Our reach truck customers want electric steering as one sealed unit, not a motor, a gearbox and a controller box that they wire together on the line. So I need a geared servo motor with its drive built in. It bolts on beside the traction motor, and its pinion turns the gear on the drive wheel. We'd build 3,000 a year, and each should cost us no more than about 650 euros to make.

The truck is fixed. Its mounting plate has an 85 mm bore, four holes for M10 screws on a 135 mm circle at 37, 139, 198 and 338 degrees, and an 8 mm pin on a 140 mm circle at 273 degrees (seen from the motor side, anticlockwise from the right, 90 is up). The wheel gear needs a 22-tooth pinion, module 2.5, 20 degrees, profile shift +0.5. Its teeth lie 48 to 70 mm in front of our mounting face, and the wheel turns once for 4.5 turns of the pinion. Stay within 80 mm in front of that face, 260 mm behind it, 175 mm wide and 210 mm high, and under 12 kg, because one fitter lifts it in. The truck's harness ends in a sixteen-way sealed plug with 2.8 mm contacts: battery, key, two CAN lines and signals.

It's a 48 V truck (35 to 65 V in practice) and we rate the motor at 400 W. At 48 V the wheel must swing through its full 180 degrees in 2.5 s. I need 45 Nm at the pinion for normal steering, and 90 Nm for a few seconds when the wheel jams against a kerb. Keep the wheel angle within half a degree, not counting play in the truck's own gear. Warehouses reach 40 °C and trucks get hosed, so IP65. No service for 8,000 running hours. And one electronic fault must never leave it steering by itself: it shuts off and tells the truck to stop.

## Design

**What the wheel asks of the pinion**

180 degrees at the wheel is 180 × 4.5 = 810 degrees at the pinion. In 2.5 s that is 324 degrees a second, or 54 rpm. A 400 W motor at 3,000 rpm gives 400 / 314 = 1.27 Nm. Speed therefore allows a ratio of up to 3,000 / 54 = 55.6. With 92 per cent efficiency assumed, 45 Nm needs at least 45 / (1.27 × 0.92) = 39.

The hardest load is the jammed wheel. 90 Nm on the pinion's 27.5 mm pitch radius makes a tooth force of 90 / 0.0275 / cos 20° = 3.48 kN, and it acts 59 mm in front of the mounting face.

**Choosing the layout inside the room given**

| Choice | Taken | Alternative | Why it loses |
|---|---|---|---|
| Reduction | two planetary stages in line, 45.56 to 1 | one planetary stage | with the same 8-tooth sun, even 39 to 1 needs a ring of 304 teeth: 456 mm at module 1.5 |
| | | worm gear | at about 60 per cent, even 55 to 1 gives 1.27 × 55 × 0.6 = 42 Nm, not 45 |
| Drive | on top of the motor, 187 mm high in all | behind the motor | the same box, 64 mm deep, makes 232 + 64 = 296 mm behind the face; 260 is allowed |
| Motor | brushless, magnets on the rotor | brushed | its brushes wear and need service |
| Output bearings | 31 mm between centres | side by side | 13.9 kN on the front bearing, above its static 11.2 kN |
| Motor case | sawn from extruded profile | die casting | a dearer tool, and the stator bore is still machined |

**Holding an overhung pinion**

Two 6206 bearings sit in the flange, the front one in a nose that reaches through the truck's plate. The tooth force acts 48 mm ahead of the front bearing's centre, so that bearing carries 3.48 × (48 + 31) / 31 = 8.9 kN. The 15 mm spacer between the outer rings buys this span.

The shaft is 42CrMo4. At its 26 mm step, 35 mm behind the tooth force, it bends with 3,483 × 35 / 1,726 = 71 MPa. Torque and notch add to that, and the keyway ends only 6 mm in front of the step, so the shaft's fatigue strength must still be worked out. The pinion is pressed on and keyed.

The flange's eight M8 screws lie on a 91 mm circle, partly under the nose. Eight flutes along the nose let their heads and the driver through, and the heads are countersunk so that the truck's plate seats over them. The price is a wall of 2.5 mm between flute and circlip groove, and 4 mm over the front bearing; whether the nose bears the 8.9 kN there is still to be calculated.

**Two equal stages**

Each stage has a sun of 8 teeth, three planets of 18 and a fixed ring of 46, so its ratio is 1 + 46/8 = 6.75. Equal stages share planets, pins, needle bearings, washers, thrust rings and the rings' broach, which serves the cost aim.

In the output stage each planet pin carries 90 / 3 / 0.0205 = 1.46 kN, if the planets share equally. Its lever from the carrier is 10.2 mm: 14.9 Nm, or 152 MPa in a hardened 10 mm pin. The input carrier floats between two thrust rings and drives the second sun through a spline. The gears are greased for life.

**Motor, angle and current**

The stator has twelve slots, the rotor eight poles. The stack is 80 mm across and 36 mm long, with a 0.5 mm gap to the rotor's sleeve. I estimate 0.169 Nm for each ampere, still to be measured. A limit of 12.8 A then gives 0.169 × 12.8 × 45.56 × 0.92 = 90.7 Nm at the pinion. The current limit caps the motor's steady push on the gears, but not a blow; there is no slip clutch.

Three Hall switches and an eight-pole disc make 24 steps a motor turn: 360 / (24 × 45.56) = 0.33 degrees at the pinion, 0.07 at the wheel. An encoder would cost more and gain little, since tooth play adds about 0.5 degrees at the pinion.

**Electronics without a fan or loose cables**

The power board hangs under the finned roof, its hot parts beneath three heat bars and a thermal pad. The control board hangs below it. The header gives the battery three contacts a pole, each good for 20 A, against a 20 A peak.

One processor drives the motor and the other checks it. The second can shut the gate drivers, and either can open the safety output to the truck.

Phase leads, Hall loom and thermistor pair rise from the rear cap through a rubber grommet to one ten-way plug on the controller's base. Closing the cover mates it, and no cable runs outside.

**Making 3,000 a year**

| Pieces | Material | Process and what it asks |
|---|---|---|
| Pinion, suns, planets | 16MnCr5 | turned, hobbed, the pinion's keyway slotted, case-hardened, ground; room for the hob to run out |
| Output shaft, carriers | 42CrMo4 | turned; hexagon milled on the shaft, hexagon and spline broached in the carriers, pin holes reamed in one setting |
| Ring gears | 42CrMo4 | turned from tube, broached; teeth open at both ends |
| Thrust rings | spring steel | blanked from strip |
| Flange, adapter, shield, rear cap | aluminium 6061-T6 | turned, then milled or drilled; bearing seats bored in one chucking |
| Motor case | aluminium 6063-T6 | extruded, sawn, bored; one constant profile |
| Laminations | M400-50A | progressive die, worth it at 72 × 3,000 = 216,000 a year |
| End insulators | PBT-GF30 V0 | injection moulded, with draft |
| Spacer, rotor shaft | steel C45 | turned; the rotor shaft also milled and ground |
| Rotor core; magnet sleeve | 11SMnPb30; stainless 304 | turned, milled and its keyway broached; cut from tube |
| Controller base, cover | aluminium A380 | die-cast with draft; seats, sealing faces, guides, heat bars and openings milled |
| Gaskets; thermal pad | NBR; silicone | cut on steel-rule dies |
| Boards | FR4 | etched and soldered |

The large housings are aluminium because of the 12 kg limit: in steel each would weigh almost three times as much.

Bearings, pins, washers, seals, circlips, keys, magnets, connectors and screws are bought. Control board, sensor board, plug and header all take M3 screws 10 mm long.

**Assembly and service**

1. The motor is built and tested as a unit, with its sun pinned in the rotor shaft.
2. The output shaft slides into the warmed nose with both bearings. Circlip, carrier, seal and pinion follow.
3. Rings, planets and thrust rings stack from behind. Four M6 screws, sunk in the adapter, close the gearbox.
4. The motor is offered up. Its M5 screws are reached through the notched corners of the case.
5. The base and the plug go on, then the cover with both boards.

Four screws open the controller. The gearbox has no refill.

**Check against the brief**

| Target | Verdict |
|---|---|
| Room 80 / 260 / 175 / 210 mm | met as drawn: 72 / 233 / 155 / 187; length open with brake and stronger gears |
| Plate and wheel gear | met: 85 mm pilot, M10 and pin pattern; 22 teeth, module 2.5, 20 degrees, shift +0.5, from 46 to 72 mm where 48 to 70 is asked |
| Harness plug | met: sixteen-way header, 2.8 mm blades |
| 12 kg | about 10 kg estimated without brake and stronger gears; to be weighed |
| 400 W, 45 Nm | 53 Nm calculated; heating to be tested |
| 90 Nm, jammed | steady push: not shown, as the 90.7 Nm rests on an estimated motor constant and an assumed efficiency; if the measured torque falls short, the current limit must rise. At standstill one phase can already carry 12.8 × √2 = 18.1 A, against 13 A a plug contact: its heating in those seconds must be worked out, or the plug enlarged. Tooth strength, the shaft's fatigue strength and the nose's strength aren't calculated yet; front bearing at 8.9 of 11.2 kN static, to be tested; blow as the wheel jams: missed, nothing is sized for it yet |
| 180 degrees in 2.5 s at 48 V | 810 / 395 = 2.05 s calculated, plus run-up and stopping; to be tested under load |
| 35 to 65 V | to be tested; slower at the low end |
| Half a degree | missed until the buyer confirms a straight-ahead signal; with it, resolution and tooth play take about 0.2 degrees, and the signal's error adds to that; signal and control to be tested |
| 40 °C, IP65 | to be tested |
| 8,000 h | front bearing: (19.5 / 5.23)³ = 52 million turns, 13,000 h at 53 Nm; gears, needle bearings and seals to be tested |
| Single fault | missed: with the power off, no brake holds the wheel; shut-off and stop signal to be tested |
| 650 euros | not costed; served by equal stages, extruded case, die-cast controller and standard bought parts |

Trade-offs; the first and third need a change before release, which the model below doesn't contain yet, and the second needs the buyer's word:

- There is no brake, so nothing but friction holds the wheel with the power off. A truck still rolling after a fault could swerve, so the rotor needs a spring-applied brake; its torque, its fit in the 27 mm left behind the motor, and a way for its leads, since the ten-way plug is full, must be worked out.
- The Hall switches count steps but don't know the wheel's angle at switch-on. The controller therefore turns the wheel slowly until the truck signals straight ahead, and the safety output keeps the truck from driving until it does. Whether the harness carries that signal is a question for the buyer; without it the wheel's angle stays unknown.
- Without a slip clutch, a blow from the wheel, or a hard stop at full speed, can exceed 90 Nm. A broken gear would leave the truck unsteered, so gears, shaft and bearings must be sized for the worst blow measured on the truck; that may cost weight, and length that the brake needs too.
- At 3,000 rpm the motor's own voltage peaks at 0.169 × 314 × √6 / 3 = 43 V. A battery at 35 V therefore allows about 2,400 rpm at best, and the full swing takes over 2.5 s.

design.py (build123d, millimetres) builds the pieces and their assembly, and ends with product, the parts list, where each made piece names the folder of its shop programs. Its other words: bodies: what moves as one, the first standing still; joins: how the copies of a body hold; joints: a tree, each at 0 in the pose drawn; couples: gears, screws, belts and cables; cables: drawn only; order: each copy with the way it comes from, and how far; show: about six seconds of the product at work; stands: false if it is held, hung or bolted down; mounted: what a wall, door or bench holds; planet: wheels on a carrier; part_of: the larger machine; carries: the load of its use; yearly: how many are made in a year; spec: the ratings, loads, sizes and flows of such a product; drives: what moves each axis. Part 1 of 3:

FILE: design.py
"""Steering actuator of a reach truck: 48 V brushless motor, two planetary stages, pinion and integrated drive.

Stations run along the axis (+x) from the flange's mounting face toward the motor. Round pieces are built
along their own z from their front face, with their y upward. Angles go about the axis, 90 at the top.
"""
from math import acos, copysign, cos, degrees, hypot, pi, radians, sin, tan

from build123d import *


# ---- Stations and main sizes
BODY_D = 105
PINION_AT, NOSE_AT, OUTPUT_RING_AT = -72, -33, 36
RING_L, ADAPTER_L, SHIELD_L, CASE_L, CAP_L = 32, 20, 19, 68, 25
INPUT_RING_AT = OUTPUT_RING_AT + RING_L
ADAPTER_AT = INPUT_RING_AT + RING_L
SHIELD_AT = ADAPTER_AT + ADAPTER_L
CASE_AT = SHIELD_AT + SHIELD_L
CAP_AT = CASE_AT + CASE_L
PRESS, PLAY, GLUE, LEAD = 0.04, 0.06, 0.04, 0.5  # interference, spigot clearance and glue gap on the diameter; lead-in chamfer
SEAT, SHRINK = 0.01, 0.09  # interference of a bearing on its k5 seat, and of the stator in its warmed case

# ---- Flange with bearing nose
FLANGE_D, FLANGE_T, NOSE_D, PILOT_D, PILOT_L = 155, 12, 82, 85, 3
AXIS_Z = FLANGE_D / 2
NOSE_L = -NOSE_AT
FLANGE_L = NOSE_L + OUTPUT_RING_AT
BOLT_R, FLANGE_SCREWS, FLANGE_M, FLUTE_D, FLANGE_HOLE_D, FLANGE_SINK_D = 45.5, 8, 8, 21, 9, 18
SCALLOP_R, SCALLOPS = 15, [(80, 116), (80, 161), (81.5, 18)]  # centres: radius, angle
FLAT_AT, FLAT_ANGLE, FLAT_END, RIM_CORNER_R = 60, 75.5, 30, 3  # the flat runs out in a scallop's radius
MOUNT_R, MOUNT_M, MOUNT_ANGLES = 67.5, 10, [37, 139, 198, 338]
PIN_HOLE_R, PIN_HOLE_D, PIN_HOLE_ANGLE = 70, 8, 273
BEARING, BEARINGS_AT = (30, 62, 16), (-19, 12)  # two 6206: bore, outside, width
SEAL, SEAL_AT = (50, 62, 7), -31  # DIN 3760 lip seal
BORE_CLIP = (65, 2, 2.15)  # DIN 472 for a 62 bore: groove diameter, thickness, groove width
SHOULDER_D, SHOULDER_L, CHAMBER_D = 56, 2.5, 68
SPACER_L = BEARINGS_AT[1] - BEARINGS_AT[0] - BEARING[2]
COLLAR_AT = BEARINGS_AT[1] + BEARING[2]

# ---- Gears: teeth, module, profile shift, tip diameter
PRESSURE_ANGLE, BACKLASH = 20, 0.08
PINION = (22, 2.5, 0.5, 62.5)
SUN, PLANET, RING = (8, 1.5, 0.45, 16), (18, 1.5, 0.33, 30.6), (46, 1.5, 0.03, 66.4)
RING_ROOT_D, ORBIT_R, PLANETS = 72.6, 20.5, 3
STAGE_RATIO = 1 + RING[0] / SUN[0]
RATIO = STAGE_RATIO**2
PLANET_RATIO = -RING[0] / PLANET[0]  # turns on its pin for each turn of its carrier

# ---- Pinion and output shaft
PINION_W, PINION_L, TOOTH_CHAMFER, PINION_TURN = 26, 48, 1.2, 90
SHAFT_END_D, RECESS_D, RECESS_L, CENTRE_D = 26, 45, 1.5, 5
KEY, KEY_AT, KEY_SUNK, KEY_ROOM = (8, 7, 28), -58, 4, 0.3  # DIN 6885 A
KEYWAY_FROM, RELIEF_D, RELIEF_W = 10, 34, 4  # the blind keyway ends in a relief
SHAFT_CLIP, SHIM = (28.6, 1.5, 1.6), (30.1, 42, 0.5)  # DIN 471 for a 30 shaft, DIN 988
COLLAR_D, HEX_AF, HEX_D = 38, 22, 25

# ---- Planetary stages
# They are lubricated for life with 42 g of synthetic lithium EP gear grease (NLGI 1, -40 to 140 C), a third of the sealed gear room;
# the order of assembly gives the doses. The grease is not drawn
SPIGOT_D, SPIGOT_L = 79, 2
THRUST = (18, 78.6, 1)  # bore, outside, thickness
END_PLAY = 0.1
RING_RECESS_L = SPIGOT_L + THRUST[2] + END_PLAY
PLANET_W, NEEDLES, PIN, WASHER = 18, (10, 14, 15), (10, 30), (10.1, 24, 1)  # HK1015 on h6 pins, AS1024
PLANET_BORE_D, PIN_SEAT_D = NEEDLES[1] - 0.02, PIN[0] - PRESS  # N6 for the drawn cup; a press fit
PIN_SHORT, HEX_SHORT = 0.7, 0.3  # the pins stay clear of the thrust rings, the shaft of the washers
CARRIER_D, OUTPUT_CARRIER_T, INPUT_CARRIER_T = 60, 14, 11.4
THRUSTS_AT = [at + RING_L - RING_RECESS_L for at in (OUTPUT_RING_AT, INPUT_RING_AT)]
PLANETS_AT = [at - 2 * END_PLAY - PLANET_W for at in THRUSTS_AT]
WASHERS_AT = [at - END_PLAY - WASHER[2] for at in PLANETS_AT]
OUTPUT_CARRIER_AT = WASHERS_AT[0] - END_PLAY - OUTPUT_CARRIER_T
INPUT_CARRIER_AT = WASHERS_AT[1] - END_PLAY - INPUT_CARRIER_T
HEX_L = OUTPUT_CARRIER_T - HEX_SHORT
SHAFT_L = OUTPUT_CARRIER_AT + HEX_L - PINION_AT
SUNS_AT = [at - 0.5 for at in PLANETS_AT]
SPLINE_D, SPLINE_PILOT_D = 14, 11  # the output sun's teeth, cut down, are its spline; the pilot clears their hobbed root fillets
OUTPUT_SUN_W = INPUT_CARRIER_AT - SUNS_AT[0]
SUN_CONE, SUN_GAP = 3.3, 0.2  # the input sun's coned end finds the planets' gaps; its cross pin, not its shoulder, places it
INPUT_SUN_W, SHANK_D, SHANK_L, CROSS_PIN, CROSS_PIN_AT = ADAPTER_AT - SUN_GAP - SUNS_AT[1], 8, 14, (3, 12), 7
SHANK_SEAT_D = SHANK_D - GLUE  # slides and turns by hand until the cross holes meet; the pin carries the torque
SUN_HOLE_Z = INPUT_SUN_W + SUN_GAP + CROSS_PIN_AT
TIE_M, TIE_ANGLES, TIE_HOLE_D, TIE_BORE = 6, [22.5 + 90 * k for k in range(4)], 6.6, (10.5, 8)
DOWEL, DOWEL_ANGLES, DOWEL_HOLE_L = (4, 12), [67.5, 247.5], 7
DOWEL_SLIP_D = 4.1  # in the input ring: the spigots centre it, the dowels only clock it, and its clamped faces carry the torque
RING_THREAD_L, TIE_THREAD_L = 17, 13

# ---- Motor
MOTOR_W, NOTCH_AT, NOTCH_R, LOBE_R = 92, 28, 8, 3
GROOVE_AT, GROOVE_R, GROOVE_DEEP, GROOVE_LIP_R = 11, 2, 1.5, 3
SIDE_HOLE_AT, SIDE_M, SIDE_THREAD_L = (132.5, 15.5), 3, 5  # in the shield's side, for a harness clip: station, height above the axis
MOTOR_PILOT_D, MOTOR_PILOT_L, ADAPTER_BORE_D = 60, 4, 44
MOTOR_SCREW_R, MOTOR_M, MOTOR_HOLE_D, MOTOR_THREAD_L = 47.5, 5, 5.5, 12.5
LONG_AT, LONG_M, LONG_HOLE_D, LONG_BORE, LONG_THREAD_L = (40, 21.5), 4, 4.5, (8, 12), 10.5
STATOR_D, STATOR_BORE_D, SLOTS, LAMINATION_T, LAMINATIONS, STACK_AT = 80, 46, 12, 0.5, 72, 154
STACK_L = LAMINATIONS * LAMINATION_T
YOKE_R, TOOTH_W, TOOTH_TIP, SLOT_GAP = 35, 6, 1.8, 2.5
STATOR_KEY, STATOR_KEY_PLAY = (3, 3, STACK_L), 0.05  # DIN 6885 B: holds the stack when the hot case lets go, and clocks it
PEG_R, PEG_D, PEG_L, PEG_HOLE_D, PEGS = 37, 2, 2, 2.2, 3
INSULATOR_D, INSULATOR_T, FENCE_H, FENCE_T, POST_W, DRAFT = 78, 1.5, 6, 1.4, 7, 1.5
GATE_AT = INSULATOR_D / 2 - 1  # a flat on the insulator's rim, away from pegs and key, keeps the gate's vestige clear of the case
COIL_R, COIL_T, LINER_T, LINK_T = (25.6, 33.2), (2.5, 4), 0.25, 2.5  # inner and outer layer
MOTOR_SPIGOT_L, MOTOR_ROOM_D, STACK_STOP_D = 3, 74, 78.6
MOTOR_SEAL, FRONT_BEARING, REAR_BEARING = (14, 28, 7), (15, 35, 11), (12, 32, 10)  # 6202 and 6201
FRONT_BEARING_AT, REAR_BEARING_AT = 126, 217
ROTOR_CLIP, WAVE_SPRING = (14.3, 1, 1.1), (26, 31.6, 1.5)  # DIN 471 for a 15 shaft
SHIELD_CLIP, SHIELD_CLIP_AT = (37, 1.5, 1.6), FRONT_BEARING_AT + FRONT_BEARING[2]  # DIN 472 for a 35 bore
STUB, LIP_LEAD_ANGLE = (12, 13), 20  # the shaft's end, with its cross hole, passes the seal's lip untouched; a cone then opens the lip
CORE_BORE_D, CORE_AF, CORE_D, POLES, ROTOR_COLLAR, ROTOR_KEY, ROTOR_KEY_SUNK = 20, 36, 38.6, 8, (24, 4), (6, 6, 25), 3.5
MAGNET_W, MAGNET_R, SLEEVE_D, SLEEVE_T = 12, 22, 45, 0.4  # a magnet spans one slot pitch, so that the cogging of its two edges cancels
DISC, DISC_AT = (15, 44, 5), 204  # eight-pole sensor magnet
DISC_FLAT, DISC_FLAT_FROM = 6.5, 0.2  # its flat, in line with the core's key, clocks its poles to the rotor's
CAP_ROOM_L = 9
BOARD_T, M3_HOLE_D, M3_CLEAR_D = 1.6, 3.2, 3.4
M3_SCREW_L = 10  # one length for the boards, the plug and the header, so that none is mixed up
SENSOR_BOARD, SENSOR_FLAT, SENSOR_SPACER = (34, 70), 25, (3.2, 6, 3)
SENSOR_SCREW_R, SENSOR_SCREW_ANGLES, SENSOR_THREAD_L = 27, [135, 215, 325], 7
SENSOR_BOARD_AT = CAP_AT + CAP_ROOM_L - SENSOR_SPACER[2]  # its back
HALL_R, HALL_ANGLES = 20.5, [240, 270, 300]  # 120 electrical degrees apart
PASSAGE, PASSAGE_AT, PASSAGE_R, PASSAGE_DEEP = (10, 26), 216, 3.5, 18  # way of the leads
BASE_SCREWS, BASE_M, BASE_THREAD_L = [(134.5, 18), (225, 22)], 4, 8.5  # station, to each side

# ---- Controller: x from its middle, z from the motor's top (base) or from the rim (cover)
BOX_AT, BOX_L, BOX_W, BOX_R, WALL = 178.5, 108, 81, 4, 3
BASE_T, BASE_FLOOR, BASE_RIM, SKIRT_H, SKIRT_AT = 5, 3, 5, 1.5, NOTCH_AT + 0.3
BASE_RELIEF = (CASE_L + 1, 2 * NOTCH_AT - 2, 0.5)  # clears the extruded case, so that the base seats on shield and cap
GASKET_GAP, GASKET_T = 1.2, 1.5
BASE_Z = AXIS_Z + MOTOR_W / 2
COVER_Z = BASE_Z + BASE_T + GASKET_GAP
COVER_H, ROOF_T, OUTER_DRAFT, INNER_DRAFT, BOSS_DRAFT = 48, 2.5, 0.8, 1.4, 4
FIN_PITCH, FIN_ROOT, FIN_TIP, FIN_SUNK = 5.5, 2.3, 1.5, 1.5
FINS = [(range(-5, 6), 9.5, 105, 1), ((-6, 6), 7.5, 87, 1), ((-7, 7), 5.2, 87, 0)]  # places, height, length, radius at the foot
PAD_W, PAD_H = 70, 42  # the machined face round the header
COVER_SCREW_AT, COVER_BORE, ROOF_BOSS = (47.8, 34.3), (6.2, 3.5), (10, 8.5, 6.5)
BASE_STOCK, BASE_DRAFT, COVER_THREAD_L, SPOT_D = 0.4, 2.5, 10, 8.5
M3_WASHER, M4_WASHER = (3.2, 6, 0.5), (4.2, 8, 1)  # soft aluminium: they seal the screws' holes and keep their preload
STOP_AT, STOP_W, STOP_IN, STOP_Z = 41.5, 4, 3.5, 9  # ribs close to the screws that limit the gasket's squeeze
UPSTAND_T, UPSTAND_PLAY, UPSTAND_STOCK = 3, 0.4, 0.3  # the base's long walls keep its sealing face flat, guide the cover and bear its stop ribs
UPSTAND = (BOX_L - 2 * (WALL + UPSTAND_PLAY), BOX_W - 2 * (WALL + UPSTAND_PLAY), 2.8)
UPSTAND_Z, SPOT_Z = BASE_T + GASKET_GAP + STOP_Z, BASE_FLOOR - BASE_STOCK
HEADER_Z, HEADER_OUT, SHROUD, HEADER_NECK, HEADER_NECK_L = 23.2, 16.5, (47, 15), (51, 21), 5
HEADER_SCREWS, HEADER_BORE, WINDOW_PLAY, WINDOW_R = [(-29.5, 10), (29.5, -10)], (6.5, 1.5), 0.2, 2.5
HEADER_HOLE_D, POWER_HOLE_D = 3.6, 3.5  # header and power board find their place as one, without load on the solder
HEADER_FOOT, FOOT_Y, FOOT_PEG, FOOT_HOLE_D = (12.5, 4, 6), 24, (2, 1.5), 2.1  # two pegged feet seat the header on the power board
BOARD_DROP = 0.5  # the window lets the power board slide in this far clear of the thermal pad, and then close square on it
HEADER_SEAT_W, HEADER_SEAT_H, HEADER_SEAT_R, GASKET_WEB = 72.6, 38, 4, 3
HEADER_FLANGE_T, EAR_R, EAR_D, EAR_L, EAR_THREAD_L = 3.5, 3.1, 6, 9.5, 8.5
SHROUD_WALL, SHROUD_DEEP = 1.3, 11
CONTACTS, CONTACT_PITCH, CONTACT_ROWS, BLADE, TAIL = 8, 5.4, 6.2, (2.8, 0.8), 1
WINDOW = (HEADER_NECK[0] + 2 * WINDOW_PLAY, HEADER_NECK[1] + 2 * WINDOW_PLAY + BOARD_DROP, WINDOW_R + WINDOW_PLAY)
WINDOW_Z = HEADER_Z - BOARD_DROP / 2
BASE_OPENING = (11, 38, 5)  # passes the wired phase plug
LEAD_GASKET = (BASE_OPENING[0] + 2 * GASKET_WEB, BASE_OPENING[1] + 2 * GASKET_WEB, BASE_OPENING[2] + GASKET_WEB)
GASKET_BED = (LEAD_GASKET[0] + 1, LEAD_GASKET[1] + 1, LEAD_GASKET[2] + 0.5)
HEADER_AT = BOX_AT - BOX_L / 2 + WALL
POWER_BOARD, POWER_BOARD_AT, POWER_Z = (76, 66), 172, 38
CONTROL_BOARD, CONTROL_BOARD_AT, SPACER = (50, 66), 171, (5.5, 20, 6, 10)  # hexagon, length, stud, tapped depth
BOARD_SCREWS = [(x, y) for x in (151, 191) for y in (-28, 28)]
BOARD_BOSS_D, BOARD_THREAD_L = 6.5, 5.5
TAILS_AT, TAIL_HOLE_D = (137.5, 142.5), 1.6  # upper and lower row
BARS_AT, BAR_WS, BAR_L = (181, 189.5, 198), (4.5, 4.5, 2.5), 42  # heat bars over MOSFETs and shunts; the last also backs the phase socket
PAD, PAD_AT, PAD_R, PAD_GAP = (22, 44, 1), 189, 2, 0.8
STACKER_WAYS, STACKER_PITCH, STACKER_PIN, STACKER_HOLE_D, STACKER_AT = (2, 12), 2.54, 0.64, 1, 151
STACKER_BASE_H, STACKER_SOCKET_H, STACKER_MATED, SOLDER_TAIL = 2.5, 8.5, 6, 3
PHASE_SOCKET, PHASE_AT, PHASE_PITCH, PHASE_HOLE_D = (10.6, 23.6, 12.8), 203.5, 4.2, 1.4  # blind-mate, 2 x 5 ways: phases and sensors
PLUG_NOSE_L, PLUG_BODY_L, PLUG_GAP, PLUG_FLANGE = 9, 10, 0.5, (37, 10, 3)
POST_Y, POST_D, POST_THREAD_L = 14.5, 6.4, 8  # two posts on the base carry the plug
LEAD_D, PAIR_D, BEND_R, PHASE_LEADS_AT, SENSOR_LEADS_AT, LEADS_Z = 3, 2, 9, 214, 218, 29.5
LOOM_SOCKET, HALL_SOCKET_AT, LATCH = (9.5, 4.25, 4.05), (28.5, 0), (2.4, 0.4, 1)  # JST GH, 5 ways, on the sensor board
LABEL, LABEL_AT = (71, 39, 0.1), (182.5, 27)
CONTROL_Z = POWER_Z - BOARD_T - SPACER[1]
PLUG_Z = POWER_Z - BOARD_T - PHASE_SOCKET[2] - PLUG_GAP - PLUG_BODY_L
POST_Z = BASE_T + GASKET_GAP + PLUG_Z

UP = (Align.CENTER, Align.CENTER, Align.MIN)
DOWN = (Align.CENTER, Align.CENTER, Align.MAX)
PITCH = {3: 0.5, 4: 0.7, 5: 0.8, 6: 1, 8: 1.25, 10: 1.5}
TAP_DRILL = {3: 2.5, 4: 3.3, 5: 4.2, 6: 5, 8: 6.8, 10: 8.5}


def polar(r, angle):
    return r * cos(radians(angle)), r * sin(radians(angle))


def spaced(count, first=0):
    return [first + 360 * k / count for k in range(count)]


def drilled_depth(m, thread):
    """A blind tapped hole is drilled three pitches deeper than its thread."""
    return thread + 3 * PITCH[m]


FLANGE_SCREW_POINTS = [polar(BOLT_R, a) for a in spaced(FLANGE_SCREWS)]
MOUNT_POINTS = [polar(MOUNT_R, a) for a in MOUNT_ANGLES]
TIE_POINTS = [polar(BOLT_R, a) for a in TIE_ANGLES]
DOWEL_POINTS = [polar(BOLT_R, a) for a in DOWEL_ANGLES]
PIN_POINTS = [polar(ORBIT_R, a) for a in spaced(PLANETS)]
MOTOR_SCREW_POINTS = [polar(MOTOR_SCREW_R, a) for a in spaced(4, 45)]
LONG_POINTS = [(s * LONG_AT[0], t * LONG_AT[1]) for s in (1, -1) for t in (1, -1)]
CASE_VOID_POINTS = LONG_POINTS + [(y, x) for x, y in LONG_POINTS]
PEG_POINTS = [polar(PEG_R, a) for a in spaced(PEGS, 90)]
SENSOR_SCREW_POINTS = [polar(SENSOR_SCREW_R, a) for a in SENSOR_SCREW_ANGLES]
BASE_SCREW_POINTS = [(x - BOX_AT, s * y) for x, y in BASE_SCREWS for s in (1, -1)]
COVER_SCREW_POINTS = [(s * COVER_SCREW_AT[0], t * COVER_SCREW_AT[1]) for s in (1, -1) for t in (1, -1)]
BOARD_BOSS_POINTS = [(x - BOX_AT, y) for x, y in BOARD_SCREWS]
POST_POINTS = [(PHASE_AT - BOX_AT, s * POST_Y) for s in (1, -1)]
FOOT_POINTS = [(TAILS_AT[0] - POWER_BOARD_AT, s * FOOT_Y) for s in (1, -1)]
PHASE_WAYS = [(i * PHASE_PITCH / 2, j * PHASE_PITCH) for i in (-1, 1) for j in range(-2, 3)]
PHASE_PINS = [(PHASE_AT - POWER_BOARD_AT + x, y) for x, y in PHASE_WAYS]
STACKER_PINS = [((i - 0.5) * STACKER_PITCH, ((STACKER_WAYS[1] - 1) / 2 - j) * STACKER_PITCH) for j in range(STACKER_WAYS[1]) for i in range(STACKER_WAYS[0])]
PHASE_YS, LOOM_Y, PAIR_Y = [2 * k * PHASE_PITCH for k in (1, 0, -1)], PHASE_PITCH, -PHASE_PITCH
LEAD_HOLES = [((x - PASSAGE_AT, y), size) for x, y, size in
              [*[(PHASE_LEADS_AT, y, LEAD_D) for y in PHASE_YS], (SENSOR_LEADS_AT, LOOM_Y, LEAD_D), (SENSOR_LEADS_AT, PAIR_Y, PAIR_D)]]
CONTACT_YS = [(k - (CONTACTS - 1) / 2) * CONTACT_PITCH for k in range(CONTACTS)]


# ---- Turned sections: corners (diameter, z, chamfer), along the outside and back through the bore
def tube(bore, outside, length, chamfer=LEAD):
    return [(outside, 0, chamfer), (outside, length, chamfer), (bore, length, chamfer), (bore, 0, chamfer)]


def groove(d, clip, z):
    """A circlip's groove in diameter d, from z on."""
    return [(d, z), (clip[0], z), (clip[0], z + clip[2]), (d, z + clip[2])]


BORE_CLIP_Z = NOSE_L + BEARINGS_AT[0] - BORE_CLIP[2]
SHOULDER_Z = NOSE_L + COLLAR_AT
FLANGE_SECTION = [
    (NOSE_D, 0, LEAD), (NOSE_D, NOSE_L - PILOT_L), (PILOT_D, NOSE_L - PILOT_L, 1), (PILOT_D, NOSE_L), (FLANGE_D, NOSE_L, LEAD),
    (FLANGE_D, NOSE_L + FLANGE_T, LEAD), (BODY_D, NOSE_L + FLANGE_T), (BODY_D, FLANGE_L, 0.3),
    (SPIGOT_D, FLANGE_L, LEAD), (SPIGOT_D, FLANGE_L - SPIGOT_L - LEAD), (CHAMBER_D, FLANGE_L - SPIGOT_L - LEAD), (CHAMBER_D, SHOULDER_Z + SHOULDER_L),
    (SHOULDER_D, SHOULDER_Z + SHOULDER_L), (SHOULDER_D, SHOULDER_Z), (BEARING[1], SHOULDER_Z),
    *groove(BEARING[1], BORE_CLIP, BORE_CLIP_Z)[::-1], (BEARING[1], 0, LEAD)]
SPACER_SECTION = tube(SHOULDER_D, BEARING[1] - 0.1, SPACER_L)
PINION_SECTION = [
    (PINION[3], 0, TOOTH_CHAMFER), (PINION[3], PINION_W, TOOTH_CHAMFER), (SEAL[0], PINION_W), (SEAL[0], PINION_L, 1),
    (SHAFT_END_D, PINION_L, 1), (SHAFT_END_D, KEYWAY_FROM), (RELIEF_D, KEYWAY_FROM), (RELIEF_D, KEYWAY_FROM - RELIEF_W),
    (SHAFT_END_D, KEYWAY_FROM - RELIEF_W), (SHAFT_END_D, RECESS_L), (RECESS_D, RECESS_L), (RECESS_D, 0)]
SHAFT_CLIP_Z = BEARINGS_AT[0] - SHIM[2] - SHAFT_CLIP[2] - PINION_AT
HEX_Z = SHAFT_L - HEX_L
SHAFT_SEAT_D, FRONT_SEAT_D, REAR_SEAT_D = (bearing[0] + SEAT for bearing in (BEARING, FRONT_BEARING, REAR_BEARING))
SHAFT_SECTION = [
    (SHAFT_END_D + PRESS, 0, LEAD), (SHAFT_END_D + PRESS, PINION_L), (SHAFT_SEAT_D, PINION_L, LEAD), *groove(SHAFT_SEAT_D, SHAFT_CLIP, SHAFT_CLIP_Z),
    (SHAFT_SEAT_D, COLLAR_AT - PINION_AT), (COLLAR_D, COLLAR_AT - PINION_AT, LEAD), (COLLAR_D, HEX_Z, LEAD), (HEX_D, HEX_Z), (HEX_D, SHAFT_L, 1.8),
    (0, SHAFT_L), (0, CENTRE_D / 2), (CENTRE_D, 0)]
RING_SECTION = [
    (SPIGOT_D - PLAY, 0, LEAD), (SPIGOT_D - PLAY, SPIGOT_L), (BODY_D, SPIGOT_L, 0.3), (BODY_D, SPIGOT_L + RING_L, 0.3),
    (SPIGOT_D, SPIGOT_L + RING_L, LEAD), (SPIGOT_D, SPIGOT_L + RING_L - RING_RECESS_L), (RING[3], SPIGOT_L + RING_L - RING_RECESS_L, LEAD), (RING[3], 0, LEAD)]
PLANET_SECTION = tube(PLANET_BORE_D, PLANET[3], PLANET_W)
OUTPUT_CARRIER_SECTION = tube(HEX_AF - 0.2, CARRIER_D, OUTPUT_CARRIER_T)
INPUT_CARRIER_SECTION = tube(SPLINE_PILOT_D, CARRIER_D, INPUT_CARRIER_T)
OUTPUT_SUN_L = OUTPUT_SUN_W + INPUT_CARRIER_T
OUTPUT_SUN_SECTION = [(SUN[3], 0, LEAD), (SUN[3], OUTPUT_SUN_W), (SPLINE_D + PRESS, OUTPUT_SUN_W), (SPLINE_D + PRESS, OUTPUT_SUN_L, LEAD), (0, OUTPUT_SUN_L), (0, 0)]
INPUT_SUN_L = INPUT_SUN_W + SHANK_L
INPUT_SUN_SECTION = [(SUN[3], 0, SUN_CONE), (SUN[3], INPUT_SUN_W, LEAD), (SHANK_SEAT_D, INPUT_SUN_W, LEAD), (SHANK_SEAT_D, INPUT_SUN_L, LEAD), (0, INPUT_SUN_L), (0, 0)]
ADAPTER_TOP = SPIGOT_L + ADAPTER_L
ADAPTER_SECTION = [
    (SPIGOT_D - PLAY, 0, LEAD), (SPIGOT_D - PLAY, SPIGOT_L), (BODY_D, SPIGOT_L, 0.3), (BODY_D, ADAPTER_TOP, 0.3),
    (MOTOR_PILOT_D, ADAPTER_TOP, LEAD), (MOTOR_PILOT_D, ADAPTER_TOP - MOTOR_PILOT_L - LEAD), (ADAPTER_BORE_D, ADAPTER_TOP - MOTOR_PILOT_L - LEAD, LEAD), (ADAPTER_BORE_D, 0, LEAD)]
SHIELD_FRONT_AT = SHIELD_AT - MOTOR_PILOT_L
SHIELD_TOP = MOTOR_PILOT_L + SHIELD_L
SHIELD_CLIP_Z = SHIELD_CLIP_AT - SHIELD_FRONT_AT
SHIELD_SECTION = [
    (MOTOR_PILOT_D - PLAY, 0, LEAD), (MOTOR_PILOT_D - PLAY, MOTOR_PILOT_L), (BODY_D, MOTOR_PILOT_L, 0.3), (BODY_D, SHIELD_TOP, 0.3),
    (STATOR_D - PLAY, SHIELD_TOP), (STATOR_D - PLAY, SHIELD_TOP + MOTOR_SPIGOT_L, LEAD), (FRONT_BEARING[1], SHIELD_TOP + MOTOR_SPIGOT_L, LEAD),
    *groove(FRONT_BEARING[1], SHIELD_CLIP, SHIELD_CLIP_Z)[::-1], (FRONT_BEARING[1], FRONT_BEARING_AT - SHIELD_FRONT_AT),
    (MOTOR_SEAL[1], FRONT_BEARING_AT - SHIELD_FRONT_AT, LEAD), (MOTOR_SEAL[1], 0, LEAD)]
CAP_FRONT_AT = CAP_AT - MOTOR_SPIGOT_L
CAP_TOP = MOTOR_SPIGOT_L + CAP_L
CAP_BLANK_D = 107
CAP_SEAT_Z = REAR_BEARING_AT + REAR_BEARING[2] + WAVE_SPRING[2] - CAP_FRONT_AT
CAP_SECTION = [
    (STATOR_D - PLAY, 0, LEAD), (STATOR_D - PLAY, MOTOR_SPIGOT_L), (CAP_BLANK_D, MOTOR_SPIGOT_L), (CAP_BLANK_D, CAP_TOP), (0, CAP_TOP), (0, CAP_SEAT_Z),
    (REAR_BEARING[1], CAP_SEAT_Z), (REAR_BEARING[1], MOTOR_SPIGOT_L + CAP_ROOM_L, LEAD), (MOTOR_ROOM_D, MOTOR_SPIGOT_L + CAP_ROOM_L), (MOTOR_ROOM_D, 0, LEAD)]
CASE_SECTION = [
    (CAP_BLANK_D, 0), (CAP_BLANK_D, CASE_L), (STATOR_D, CASE_L, LEAD), (STATOR_D, STACK_AT - CASE_AT), (STACK_STOP_D, STACK_AT - CASE_AT),
    (STACK_STOP_D, MOTOR_SPIGOT_L + LEAD), (STATOR_D, MOTOR_SPIGOT_L + LEAD), (STATOR_D, 0, LEAD)]
ROTOR_AT = ADAPTER_AT
ROTOR_L = REAR_BEARING_AT + REAR_BEARING[2] - ROTOR_AT
ROTOR_CLIP_Z = FRONT_BEARING_AT - ROTOR_CLIP[2] - ROTOR_AT
CORE_Z = STACK_AT - ROTOR_AT
SEAL_BACK_AT = SHIELD_FRONT_AT + MOTOR_SEAL[2]
LAND_Z = (STUB[1] + (MOTOR_SEAL[0] - STUB[0]) / 2 / tan(radians(LIP_LEAD_ANGLE)), SEAL_BACK_AT - 1 - ROTOR_AT)
SEAL_LAND = [STUB, *[(MOTOR_SEAL[0], z) for z in LAND_Z], (FRONT_SEAT_D, SEAL_BACK_AT - ROTOR_AT)]  # the bearing passes over it without touching
ROTOR_SECTION = [
    (STUB[0], 0, LEAD), *SEAL_LAND, *groove(FRONT_SEAT_D, ROTOR_CLIP, ROTOR_CLIP_Z), (FRONT_SEAT_D, SHIELD_CLIP_AT - ROTOR_AT),
    (CORE_BORE_D - 1, SHIELD_CLIP_AT - ROTOR_AT, 0.3), (CORE_BORE_D - 1, CORE_Z - 1), (CORE_BORE_D + PRESS, CORE_Z), (CORE_BORE_D + PRESS, CORE_Z + STACK_L),
    (ROTOR_COLLAR[0], CORE_Z + STACK_L, LEAD), (ROTOR_COLLAR[0], CORE_Z + STACK_L + ROTOR_COLLAR[1], LEAD), (CORE_BORE_D - 1, CORE_Z + STACK_L + ROTOR_COLLAR[1]),
    (CORE_BORE_D - 1, DISC_AT - ROTOR_AT, 0.3), (DISC[0] - GLUE, DISC_AT - ROTOR_AT), (DISC[0] - GLUE, REAR_BEARING_AT - ROTOR_AT, 0.3),
    (REAR_SEAT_D, REAR_BEARING_AT - ROTOR_AT), (REAR_SEAT_D, ROTOR_L, LEAD), (0, ROTOR_L),
    (0, SHANK_L + 2 + 0.3 * SHANK_D), (SHANK_D, SHANK_L + 2), (SHANK_D, 0, LEAD)]
CORE_SECTION = tube(CORE_BORE_D, CORE_D, STACK_L)


def section_points(corners):
    """The section as (radius, z) points, with its chamfers cut."""
    plain, points = [Vector(c[0] / 2, c[1]) for c in corners], []
    for k, (corner, p) in enumerate(zip(corners, plain)):
        neighbours = (plain[k - 1], plain[(k + 1) % len(plain)])
        points += [p + (q - p).normalized() * corner[2] for q in neighbours] if len(corner) > 2 and corner[2] else [p]
    return [(p.X, p.Y) for p in points]


def section(corners):
    with BuildSketch(Plane.XZ) as sketch:
        with BuildLine():
            Polyline(*section_points(corners), close=True)
        make_face()
    return sketch.sketch


def blind_hole(d, depth, m=0, thread=0):
    """What a drill, and a tap of size m after it, take away below z = 0."""
    mouth = [(m, 0), (m, -thread), (d, -thread)] if m else [(d, 0)]
    with BuildPart() as hole:
        revolve(section([(0, 0), *mouth, (d, -depth), (0, -depth - d / 2 * tan(radians(20)))]))
    return hole.part


def tapped_hole(m, thread):
    return blind_hole(TAP_DRILL[m], drilled_depth(m, thread), m, thread)


def face_up(z, points):
    return [Location((x, y, z)) for x, y in points]


def face_down(z, points):
    return [Location((x, y, z), (180, 0, 0)) for x, y in points]


def top_face(z, ys):
    """Places on the motor's top, in a round piece's own coordinates."""
    return [Location((y, MOTOR_W / 2, z), (-90, 0, 0)) for y in ys]


# ---- Involute teeth
def root_diameter(gear):
    teeth, module, shift, _ = gear
    return module * (teeth + 2 * shift - 2.5)


def flank(gear, low_d, high_d, thinner):
    """One flank as (radius, degrees from the tooth's middle); radial under the base circle."""
    teeth, module, shift, _ = gear
    alpha = radians(PRESSURE_ANGLE)
    base = module * teeth / 2 * cos(alpha)
    half = (pi / 2 + 2 * shift * tan(alpha) - thinner / module) / teeth + tan(alpha) - alpha
    start = max(low_d / 2, base)
    radii = [start + (high_d / 2 - start) * (k / 6) ** 1.5 for k in range(7)]
    return [(r, degrees(half - tan(acos(base / r)) + acos(base / r))) for r in radii]


def toothed(gear, low_d, high_d, thinner):
    """An outline with a tooth on +x: a wheel, or the hollow of an internal gear or spline."""
    side, step = flank(gear, low_d, high_d, thinner), 360 / gear[0]
    (foot_r, foot), (_, crest) = side[0], side[-1]
    with BuildLine() as tooth:
        for way in (-1, 1):
            Spline(*[polar(r, way * w) for r, w in side])
            if foot_r > low_d / 2 + 1e-6:
                Line(polar(low_d / 2, way * foot), polar(foot_r, way * foot))
        ThreePointArc(*[polar(high_d / 2, w) for w in (-crest, 0, crest)])
        ThreePointArc(*[polar(low_d / 2, w) for w in (foot, step / 2, step - foot)])
    with BuildSketch() as sketch:
        make_face([edge.rotate(Axis.Z, a) for a in spaced(gear[0]) for edge in tooth.edges()])
    return sketch.sketch


def tooth_gaps(gear):
    """All that the hob takes away."""
    teeth = toothed(gear, root_diameter(gear), gear[3] + 0.1, BACKLASH)
    with BuildSketch() as sketch:
        Circle(gear[3])
        add(teeth, mode=Mode.SUBTRACT)
    return sketch.sketch


RING_TEETH = (RING, RING[3] - 0.1, RING_ROOT_D, -BACKLASH)
SPLINE_TEETH = (SUN, root_diameter(SUN) + 0.05, SPLINE_D, BACKLASH - 0.03)


def key_seat(key, z, floor):
    """A key's round-ended seat on the +y side of a shaft, from z on."""
    with BuildSketch(Plane((0, floor, z + key[2] / 2), x_dir=(0, 0, 1), z_dir=(0, 1, 0))) as sketch:
        SlotOverall(key[2], key[0])
    return sketch.sketch


def keyway_top(bore, key, sunk):
    return bore / 2 + key[1] - sunk + KEY_ROOM


# ---- Output end
def make_pinion():
    with BuildPart() as pinion:
        revolve(section(PINION_SECTION))
        extrude(tooth_gaps(PINION), amount=PINION_W, mode=Mode.SUBTRACT)
        with Locations((0, 0, KEYWAY_FROM)):  # keyway
            Box(keyway_top(SHAFT_END_D, KEY, KEY_SUNK), KEY[0], PINION_L, align=(Align.MIN, Align.CENTER, Align.MIN), mode=Mode.SUBTRACT)
    return pinion.part


def make_output_shaft():
    with BuildPart() as shaft:
        revolve(section(SHAFT_SECTION))
        extrude(key_seat(KEY, KEY_AT - PINION_AT, SHAFT_END_D / 2 - KEY_SUNK), amount=KEY[1], mode=Mode.SUBTRACT)
        with BuildSketch(Plane.XY.offset(HEX_Z)):  # hexagon for the carrier
            Circle(COLLAR_D)
            RegularPolygon((HEX_AF + PRESS) / 2, 6, major_radius=False, rotation=30, mode=Mode.SUBTRACT)
        extrude(amount=OUTPUT_CARRIER_T, mode=Mode.SUBTRACT)
    return shaft.part


def flange_outline():
    with BuildSketch() as rim:
        Circle(FLANGE_D / 2)
        with Locations(*[polar(*centre) for centre in SCALLOPS]):
            Circle(SCALLOP_R, mode=Mode.SUBTRACT)
        with Locations(Rot(0, 0, FLAT_ANGLE) * Pos(FLAT_AT, -FLAT_END - SCALLOP_R)):
            RectangleRounded(FLANGE_D, FLANGE_D, SCALLOP_R, align=(Align.MIN, Align.MIN), mode=Mode.SUBTRACT)
        corners = [v for v in rim.vertices() if hypot(v.X, v.Y) > FLAT_AT + 8 and v.Y > 0]
        fillet(corners, RIM_CORNER_R)
    return rim.sketch


def make_flange():
    rim = flange_outline()
    with BuildPart() as flange:
        revolve(section(FLANGE_SECTION))
        extrude(rim, amount=FLANGE_L, dir=(0, 0, 1), mode=Mode.INTERSECT)
        with Locations(*FLANGE_SCREW_POINTS):
            Cylinder(FLUTE_D / 2, NOSE_L, align=UP, mode=Mode.SUBTRACT)
        with Locations(*face_down(NOSE_L, FLANGE_SCREW_POINTS)):
            CounterSinkHole(FLANGE_HOLE_D / 2, FLANGE_SINK_D / 2, OUTPUT_RING_AT, 90)
        with Locations(*face_down(NOSE_L, MOUNT_POINTS)):
            CounterSinkHole(MOUNT_M / 2, MOUNT_M / 2 + LEAD, FLANGE_T, 90)
        with Locations(*face_down(NOSE_L, [polar(PIN_HOLE_R, PIN_HOLE_ANGLE)])):
            CounterSinkHole(PIN_HOLE_D / 2, PIN_HOLE_D / 2 + LEAD, FLANGE_T, 90)
    return flange.part


def make_bearing_spacer():
    with BuildPart() as spacer:
        revolve(section(SPACER_SECTION))
    return spacer.part


# ---- Planetary stages
def make_output_ring():
    screw, tie, dowel = tapped_hole(FLANGE_M, RING_THREAD_L), tapped_hole(TIE_M, TIE_THREAD_L), blind_hole(DOWEL[0], DOWEL_HOLE_L)
    with BuildPart() as ring:
        revolve(section(RING_SECTION))
        extrude(toothed(*RING_TEETH), amount=SPIGOT_L + RING_L, dir=(0, 0, 1), mode=Mode.SUBTRACT)
        with Locations(*face_down(SPIGOT_L, FLANGE_SCREW_POINTS)):
            add(screw, mode=Mode.SUBTRACT)
        with Locations(*face_up(SPIGOT_L + RING_L, TIE_POINTS)):
            add(tie, mode=Mode.SUBTRACT)
        with Locations(*face_up(SPIGOT_L + RING_L, DOWEL_POINTS)):
            add(dowel, mode=Mode.SUBTRACT)
    return ring.part


def make_input_ring():
    dowel = blind_hole(DOWEL_SLIP_D, DOWEL_HOLE_L)
    with BuildPart() as ring:
        revolve(section(RING_SECTION))
        extrude(toothed(*RING_TEETH), amount=SPIGOT_L + RING_L, dir=(0, 0, 1), mode=Mode.SUBTRACT)
        with Locations(*TIE_POINTS):
            Hole(TIE_HOLE_D / 2)
        with Locations(*face_down(SPIGOT_L, DOWEL_POINTS), *face_up(SPIGOT_L + RING_L, DOWEL_POINTS)):
            add(dowel, mode=Mode.SUBTRACT)
    return ring.part


def make_planet():
    with BuildPart() as planet:
        revolve(section(PLANET_SECTION))
        extrude(tooth_gaps(PLANET), amount=PLANET_W, mode=Mode.SUBTRACT)
    return planet.part


def make_output_sun():
    # Its teeth are hobbed with 0.01 of crowning, which takes up the tilt of the planets' pins; they are drawn straight
    with BuildPart() as sun:
        revolve(section(OUTPUT_SUN_SECTION))
        extrude(tooth_gaps(SUN), amount=OUTPUT_SUN_L, mode=Mode.SUBTRACT)
    return sun.part


def make_input_sun():
    with BuildPart() as sun:
        revolve(section(INPUT_SUN_SECTION))
        extrude(tooth_gaps(SUN), amount=INPUT_SUN_W, mode=Mode.SUBTRACT)
        with Locations(Plane.XZ * Pos(0, SUN_HOLE_Z)):
            Hole(CROSS_PIN[0] / 2)
    return sun.part


def make_output_carrier():
    with BuildPart() as carrier:
        revolve(section(OUTPUT_CARRIER_SECTION))
        with BuildSketch():
            RegularPolygon(HEX_AF / 2, 6, major_radius=False, rotation=30)
        extrude(amount=OUTPUT_CARRIER_T, mode=Mode.SUBTRACT)
        with Locations(*face_up(OUTPUT_CARRIER_T, PIN_POINTS)):
            CounterSinkHole(PIN_SEAT_D / 2, PIN[0] / 2 + LEAD, OUTPUT_CARRIER_T, 90)
    return carrier.part


SUN_TURN = 180 / SUN[0]  # a gap of each sun faces its first planet


def make_input_carrier():
    spline = Rot(0, 0, SUN_TURN) * toothed(*SPLINE_TEETH)
    with BuildPart() as carrier:
        revolve(section(INPUT_CARRIER_SECTION))
        extrude(spline, amount=INPUT_CARRIER_T, dir=(0, 0, 1), mode=Mode.SUBTRACT)
        with Locations(*face_up(INPUT_CARRIER_T, PIN_POINTS)):
            CounterSinkHole(PIN_SEAT_D / 2, PIN[0] / 2 + LEAD, INPUT_CARRIER_T, 90)
    return carrier.part


def make_thrust_ring():
    with BuildPart() as ring:
        with BuildSketch():
            Circle(THRUST[1] / 2)
            Circle(THRUST[0] / 2, mode=Mode.SUBTRACT)
        extrude(amount=THRUST[2])
    return ring.part


def make_adapter():
    screw, dowel = tapped_hole(MOTOR_M, MOTOR_THREAD_L), blind_hole(DOWEL[0], DOWEL_HOLE_L)
    with BuildPart() as adapter:
        revolve(section(ADAPTER_SECTION))
        with Locations(*face_up(ADAPTER_TOP, TIE_POINTS)):
            CounterBoreHole(TIE_HOLE_D / 2, TIE_BORE[0] / 2, TIE_BORE[1])
        with Locations(*face_up(ADAPTER_TOP, MOTOR_SCREW_POINTS)):
            add(screw, mode=Mode.SUBTRACT)
        with Locations(*face_down(SPIGOT_L, DOWEL_POINTS)):
            add(dowel, mode=Mode.SUBTRACT)
    return adapter.part


# ---- Motor
SIDE_HOLE = (-MOTOR_W / 2, SIDE_HOLE_AT[1], SIDE_HOLE_AT[0] - SHIELD_FRONT_AT)


def make_front_shield():
    long_screw, base_screw, clip_screw = tapped_hole(LONG_M, LONG_THREAD_L), tapped_hole(BASE_M, BASE_THREAD_L), tapped_hole(SIDE_M, SIDE_THREAD_L)
    station, side = BASE_SCREWS[0]
    with BuildPart() as shield:
        revolve(section(SHIELD_SECTION))
        Box(MOTOR_W, MOTOR_W, SHIELD_TOP + MOTOR_SPIGOT_L, align=UP, mode=Mode.INTERSECT)
        with Locations(*MOTOR_SCREW_POINTS):
            Hole(MOTOR_HOLE_D / 2)
        with Locations(Location(SIDE_HOLE, (0, -90, 0))):
            add(clip_screw, mode=Mode.SUBTRACT)
        with Locations(*face_up(SHIELD_TOP, LONG_POINTS)):
            add(long_screw, mode=Mode.SUBTRACT)
        with Locations(*top_face(station - SHIELD_FRONT_AT, (side, -side))):
            add(base_screw, mode=Mode.SUBTRACT)
    return shield.part


def motor_outline():
    """The square with a notch at each corner, through which the motor's screws are reached."""
    with BuildSketch() as outline:
        Rectangle(MOTOR_W, 2 * NOTCH_AT)
        Rectangle(2 * NOTCH_AT, MOTOR_W)
        fillet([v for v in outline.vertices() if max(abs(v.X), abs(v.Y)) < NOTCH_AT + 1], NOTCH_R)
        fillet([v for v in outline.vertices() if max(abs(v.X), abs(v.Y)) > MOTOR_W / 2 - 1], LOBE_R)
    return outline.sketch


def case_profile():
    outline = motor_outline()
    with BuildSketch() as profile:
        add(outline)
        with PolarLocations(MOTOR_W / 2 + GROOVE_R - GROOVE_DEEP, 4):
            with Locations((0, GROOVE_AT), (0, -GROOVE_AT)):
                Circle(GROOVE_R, mode=Mode.SUBTRACT)
        fillet([v for v in profile.vertices() if min(abs(v.X), abs(v.Y)) < GROOVE_AT + GROOVE_R and max(abs(v.X), abs(v.Y)) > MOTOR_W / 2 - 0.1], GROOVE_LIP_R)
        with Locations(*CASE_VOID_POINTS):
            Circle(LONG_HOLE_D / 2, mode=Mode.SUBTRACT)
    return profile.sketch


CASE_KEYWAY_TOP = keyway_top(STATOR_D, STATOR_KEY, STATOR_KEY[1] / 2)


def make_motor_case():
    with BuildPart() as case:
        extrude(case_profile(), amount=CASE_L, dir=(0, 0, 1))
        revolve(section(CASE_SECTION), mode=Mode.INTERSECT)
        Box(CASE_KEYWAY_TOP, STATOR_KEY[0], CASE_L, align=(Align.MIN, Align.CENTER, Align.MIN), mode=Mode.SUBTRACT)  # keyway
    return case.part


def make_rear_cap():
    sensor_screw, base_screw = tapped_hole(3, SENSOR_THREAD_L), tapped_hole(BASE_M, BASE_THREAD_L)
    station, side = BASE_SCREWS[1]
    with BuildPart() as cap:
        revolve(section(CAP_SECTION))
        extrude(motor_outline(), amount=CAP_TOP, dir=(0, 0, 1), mode=Mode.INTERSECT)
        chamfer(cap.faces().sort_by(Axis.Z)[-1].edges(), LEAD)
        with Locations(*face_up(CAP_TOP, LONG_POINTS)):
            CounterBoreHole(LONG_HOLE_D / 2, LONG_BORE[0] / 2, LONG_BORE[1])
        with Locations(*face_down(MOTOR_SPIGOT_L + CAP_ROOM_L, SENSOR_SCREW_POINTS)):
            add(sensor_screw, mode=Mode.SUBTRACT)
        with Locations(*top_face(station - CAP_FRONT_AT, (side, -side))):
            add(base_screw, mode=Mode.SUBTRACT)
        with BuildSketch(top_face(PASSAGE_AT - CAP_FRONT_AT, (0,))[0]):
            RectangleRounded(PASSAGE[1], PASSAGE[0], PASSAGE_R)
        extrude(amount=-PASSAGE_DEEP, mode=Mode.SUBTRACT)
    return cap.part


def stator_slot():
    """One slot about +x, open to the bore."""
    with BuildSketch() as slot:
        Circle(YOKE_R)
        Circle(STATOR_BORE_D / 2 + TOOTH_TIP, mode=Mode.SUBTRACT)
        apex = TOOTH_W / 2 / sin(pi / SLOTS)
        Polygon((apex, 0), *[Vector(apex, 0) + Vector(polar(YOKE_R, way * 180 / SLOTS)) for way in (-1, 1)], align=None, mode=Mode.INTERSECT)
        fillet([v for v in slot.vertices() if abs(v.Y) > 1], 0.8)
        with Locations((STATOR_BORE_D / 2 + 1, 0)):
            Rectangle(4, SLOT_GAP)
    return slot.sketch


def stator_outline(outside):
    slot = stator_slot()
    with BuildSketch() as outline:
        Circle(outside / 2)
        Circle(STATOR_BORE_D / 2, mode=Mode.SUBTRACT)
        with PolarLocations(0, SLOTS, 180 / SLOTS):
            add(slot, mode=Mode.SUBTRACT)
    return outline.sketch


def stator_notch():
    with BuildSketch() as notch:
        with Locations((STATOR_D / 2 - STATOR_KEY[1] / 2, 0)):
            Rectangle(STATOR_KEY[1] / 2 + LEAD, STATOR_KEY[0] + STATOR_KEY_PLAY, align=(Align.MIN, Align.CENTER))
    return notch.sketch

def make_lamination():
    with BuildPart() as lamination:
        extrude(stator_outline(STATOR_D + SHRINK), amount=LAMINATION_T, dir=(0, 0, 1))
        with Locations(*PEG_POINTS):
            Hole(PEG_HOLE_D / 2)
        extrude(stator_notch(), amount=LAMINATION_T, mode=Mode.SUBTRACT)
    return lamination.part


def make_end_insulator():
    lean = FENCE_H * tan(radians(DRAFT))
    fence_d, top = 2 * YOKE_R + 1, INSULATOR_T + FENCE_H
    with BuildPart() as insulator:
        extrude(stator_outline(INSULATOR_D), amount=INSULATOR_T, dir=(0, 0, 1))
        with Locations((0, -GATE_AT)):
            Box(INSULATOR_D, INSULATOR_D, INSULATOR_T, align=(Align.CENTER, Align.MAX, Align.MIN), mode=Mode.SUBTRACT)
        revolve(section([(fence_d, INSULATOR_T), (fence_d + 2 * FENCE_T, INSULATOR_T), (fence_d + 2 * (FENCE_T - lean), top), (fence_d + 2 * lean, top)]))
        with BuildSketch(Plane.XY.offset(INSULATOR_T)):
            with PolarLocations(STATOR_BORE_D / 2 + 0.1 + FENCE_T / 2, SLOTS):
                Rectangle(FENCE_T, POST_W)
        extrude(amount=FENCE_H, taper=DRAFT)
        with Locations(*PEG_POINTS):
            Cylinder(PEG_D / 2, PEG_L, align=DOWN)
    return insulator.part


def make_winding():
    """Twelve tooth coils, clear of the teeth by their liners, with their series links and star point laced into a ring at the rear."""
    width, length = TOOTH_W + 2 * LINER_T, STACK_L + 2 * INSULATOR_T
    with BuildPart() as coil:
        for r, thick in zip(COIL_R, COIL_T):
            with BuildSketch(Plane.YZ.offset(r)):
                RectangleRounded(width + 2 * thick, length + 2 * thick, thick)
        loft()
        Box(STATOR_D, width, length, mode=Mode.SUBTRACT)
    with BuildPart() as winding:
        with PolarLocations(0, SLOTS):
            add(coil.part)
        with BuildSketch(Plane.XY.offset(length / 2 + COIL_T[0])):
            Circle(COIL_R[1] - 0.5)
            Circle(COIL_R[0] + 2, mode=Mode.SUBTRACT)
        extrude(amount=LINK_T)
    return winding.part


ROTOR_KEY_Z = CORE_Z + (STACK_L - ROTOR_KEY[2]) / 2


def make_rotor_shaft():
    with BuildPart() as shaft:
        revolve(section(ROTOR_SECTION))
        extrude(key_seat(ROTOR_KEY, ROTOR_KEY_Z, CORE_BORE_D / 2 - ROTOR_KEY_SUNK), amount=ROTOR_KEY[1], mode=Mode.SUBTRACT)
        with Locations(Plane.XZ * Pos(0, CROSS_PIN_AT)):
            Hole(CROSS_PIN[0] / 2)
        with Locations((0, DISC_FLAT, DISC_AT + DISC_FLAT_FROM - ROTOR_AT)):
            Box(DISC[0], DISC[0], ROTOR_L, align=(Align.CENTER, Align.MIN, Align.MIN), mode=Mode.SUBTRACT)
    return shaft.part


def core_outline():
    with BuildSketch() as octagon:
        RegularPolygon(CORE_AF / 2, POLES, major_radius=False, rotation=180 / POLES)
    return octagon.sketch


def make_rotor_core():
    with BuildPart() as core:
        revolve(section(CORE_SECTION))
        extrude(core_outline(), amount=STACK_L, mode=Mode.INTERSECT)
        Box(keyway_top(CORE_BORE_D, ROTOR_KEY, ROTOR_KEY_SUNK), ROTOR_KEY[0], STACK_L, align=(Align.MIN, Align.CENTER, Align.MIN), mode=Mode.SUBTRACT)
    return core.part


def make_magnet():
    with BuildPart() as magnet:
        with BuildSketch():
            Circle(MAGNET_R)
            with Locations((CORE_AF / 2, 0)):
                Rectangle(MAGNET_R, MAGNET_W, align=(Align.MIN, Align.CENTER), mode=Mode.INTERSECT)
        extrude(amount=STACK_L)
    return magnet.part


def make_magnet_sleeve():
    with BuildPart() as sleeve:
        Cylinder(SLEEVE_D / 2, STACK_L, align=UP)
        Hole(SLEEVE_D / 2 - SLEEVE_T)
    return sleeve.part


def make_sensor_magnet():
    with BuildPart() as magnet:
        revolve(section(tube(*DISC)))
        with Locations((0, DISC_FLAT + GLUE / 2, LEAD)):
            Box(DISC[0], DISC[0] / 2, DISC[2] - 2 * LEAD, align=(Align.CENTER, Align.MIN, Align.MIN))
    return magnet.part


# ---- Boards: their parts stand on +z, and each is fitted turned over
def sensor_board_outline():
    with BuildSketch() as outline:
        Circle(SENSOR_BOARD[1] / 2)
        with Locations((0, SENSOR_FLAT)):
            Rectangle(SENSOR_BOARD[1], SENSOR_BOARD[1], align=(Align.CENTER, Align.MIN), mode=Mode.SUBTRACT)
        Circle(SENSOR_BOARD[0] / 2, mode=Mode.SUBTRACT)
    return outline.sketch


def make_sensor_board():
    with BuildPart() as board:
        extrude(sensor_board_outline(), amount=BOARD_T, dir=(0, 0, 1))
        with Locations(*[(-x, y) for x, y in SENSOR_SCREW_POINTS]):
            Hole(M3_HOLE_D / 2)
    return board.part


def board_outline(size):
    with BuildSketch() as outline:
        RectangleRounded(*size, 2)
    return outline.sketch


def stacker_pins(board_at):
    return [(STACKER_AT - board_at + x, y) for x, y in STACKER_PINS]


def make_power_board():
    with BuildPart() as board:
        extrude(board_outline(POWER_BOARD), amount=BOARD_T)
        with Locations(*[(x - POWER_BOARD_AT, y) for x, y in BOARD_SCREWS]):
            Hole(POWER_HOLE_D / 2)
        with Locations(*FOOT_POINTS):
            Hole(FOOT_HOLE_D / 2)
        with Locations(*[(x - POWER_BOARD_AT, y) for x in TAILS_AT for y in CONTACT_YS]):
            Hole(TAIL_HOLE_D / 2)
        with Locations(*PHASE_PINS):
            Hole(PHASE_HOLE_D / 2)
        with Locations(*stacker_pins(POWER_BOARD_AT)):
            Hole(STACKER_HOLE_D / 2)
    return board.part


def make_control_board():
    with BuildPart() as board:
        extrude(board_outline(CONTROL_BOARD), amount=BOARD_T)
        with Locations(*[(x - CONTROL_BOARD_AT, y) for x, y in BOARD_SCREWS]):
            Hole(M3_HOLE_D / 2)
        with Locations(*stacker_pins(CONTROL_BOARD_AT)):
            Hole(STACKER_HOLE_D / 2)
    return board.part


# ---- Controller
def lean(height, angle):
    return height * tan(radians(angle))


def drafted(length, width, radius, z0, z1, angle, at=(0, 0)):
    """Two rounded rectangles for a loft that narrows from z0 to z1 by its draft."""
    sketches = []
    for z, less in ((z0, 0), (z1, lean(abs(z1 - z0), angle))):
        with BuildSketch(Plane((*at, z))) as sketch:
            RectangleRounded(length - 2 * less, width - 2 * less, radius - less)
        sketches.append(sketch.sketch)
    return sketches


def fin(height, length, foot):
    """A cooling fin with round ends, on z = 0."""
    reach, tip = height + FIN_SUNK, FIN_TIP / 2
    with BuildSketch(Plane.YZ.offset(reach - length / 2)) as cut:
        side = [(FIN_ROOT / 2 + foot, -FIN_SUNK), *[(FIN_ROOT / 2 + foot, -0.2), (FIN_ROOT / 2, 0)] * bool(foot), (tip, height)]
        Polygon(*side, *[(-y, z) for y, z in side[::-1]], align=None)
        if foot:
            fillet(cut.vertices().group_by(Axis.Y)[2], foot)
        fillet(cut.vertices().group_by(Axis.Y)[-1], 0.8 * tip)
    with BuildPart() as rib:
        revolve(cut.sketch, Axis((reach - length / 2, 0, -FIN_SUNK), (0, -1, 0)), 90)
        extrude(cut.sketch, amount=length / 2 - reach, dir=(1, 0, 0))
        mirror(about=Plane.YZ)
    return rib.part


def cover_shell(stock=0):
    """The cover as it is cast; stock stands on the rim, the header's face, the stop ribs and the heat bars."""
    fins = [(places, fin(*sizes)) for places, *sizes in FINS]
    roof, wall_y = COVER_H - ROOF_T, BOX_W / 2 - WALL
    outer, inner = 2 * lean(stock, OUTER_DRAFT), 2 * lean(stock, INNER_DRAFT)
    with BuildPart() as room:
        with BuildSketch(Plane.XY.offset(-stock)):
            RectangleRounded(BOX_L - 2 * WALL + inner, BOX_W - 2 * WALL + inner, WALL + inner / 2)
        extrude(amount=roof + stock, taper=INNER_DRAFT)
        fillet(room.faces().sort_by(Axis.Z)[-1].edges(), 1)
    with BuildPart() as cover:
        with BuildSketch(Plane.XY.offset(-stock)):
            RectangleRounded(BOX_L + outer, BOX_W + outer, BOX_R + outer / 2)
        extrude(amount=COVER_H + stock, taper=OUTER_DRAFT)
        fillet(cover.faces().sort_by(Axis.Z)[-1].edges(), 1)
        with BuildSketch(Plane.XZ):
            front = -BOX_L / 2
            foot, top = (front - stock - 0.1, front - stock - 0.1 + lean(PAD_H + stock, OUTER_DRAFT)) if stock else (front, front)
            Polygon((foot, -stock), (front + 2, -stock), (front + 2, PAD_H), (top, PAD_H), align=None)
        extrude(amount=PAD_W / 2, both=True)
        for places, rib in fins:
            with Locations(*[(0, k * FIN_PITCH, COVER_H) for k in places]):
                add(rib)
        add(room.part, mode=Mode.SUBTRACT)
        with Locations(*face_up(POWER_Z - stock, BOARD_BOSS_POINTS)):  # bosses
            tall = roof + 1 - POWER_Z + stock
            Cone(BOARD_BOSS_D / 2, BOARD_BOSS_D / 2 + lean(tall, BOSS_DRAFT), tall, align=UP)
        for point in COVER_SCREW_POINTS:  # corner blocks under the screws' heads
            loft(drafted(*ROOF_BOSS[:2], 3, roof + 1, COVER_H - ROOF_BOSS[2], BOSS_DRAFT, point), ruled=True)
        for x, width in zip(BARS_AT, BAR_WS):  # heat bars
            low = POWER_Z + PAD_GAP - stock
            grown = 2 * lean(roof + 1 - low, BOSS_DRAFT)
            loft(drafted(width + grown, BAR_L + grown, 1.5, roof + 1, low, BOSS_DRAFT, (x - BOX_AT, 0)), ruled=True)
        for x, side in [(x, side) for x in (-STOP_AT, STOP_AT) for side in (-1, 1)]:  # stop ribs
            grown = 2 * lean(roof + 1 - STOP_Z + stock, 1)
            loft(drafted(STOP_W + grown, STOP_IN + 1 + grown, 1.4, roof + 1, STOP_Z - stock, 1, (x, side * (wall_y - STOP_IN / 2 + 0.5))), ruled=True)
    return cover.part
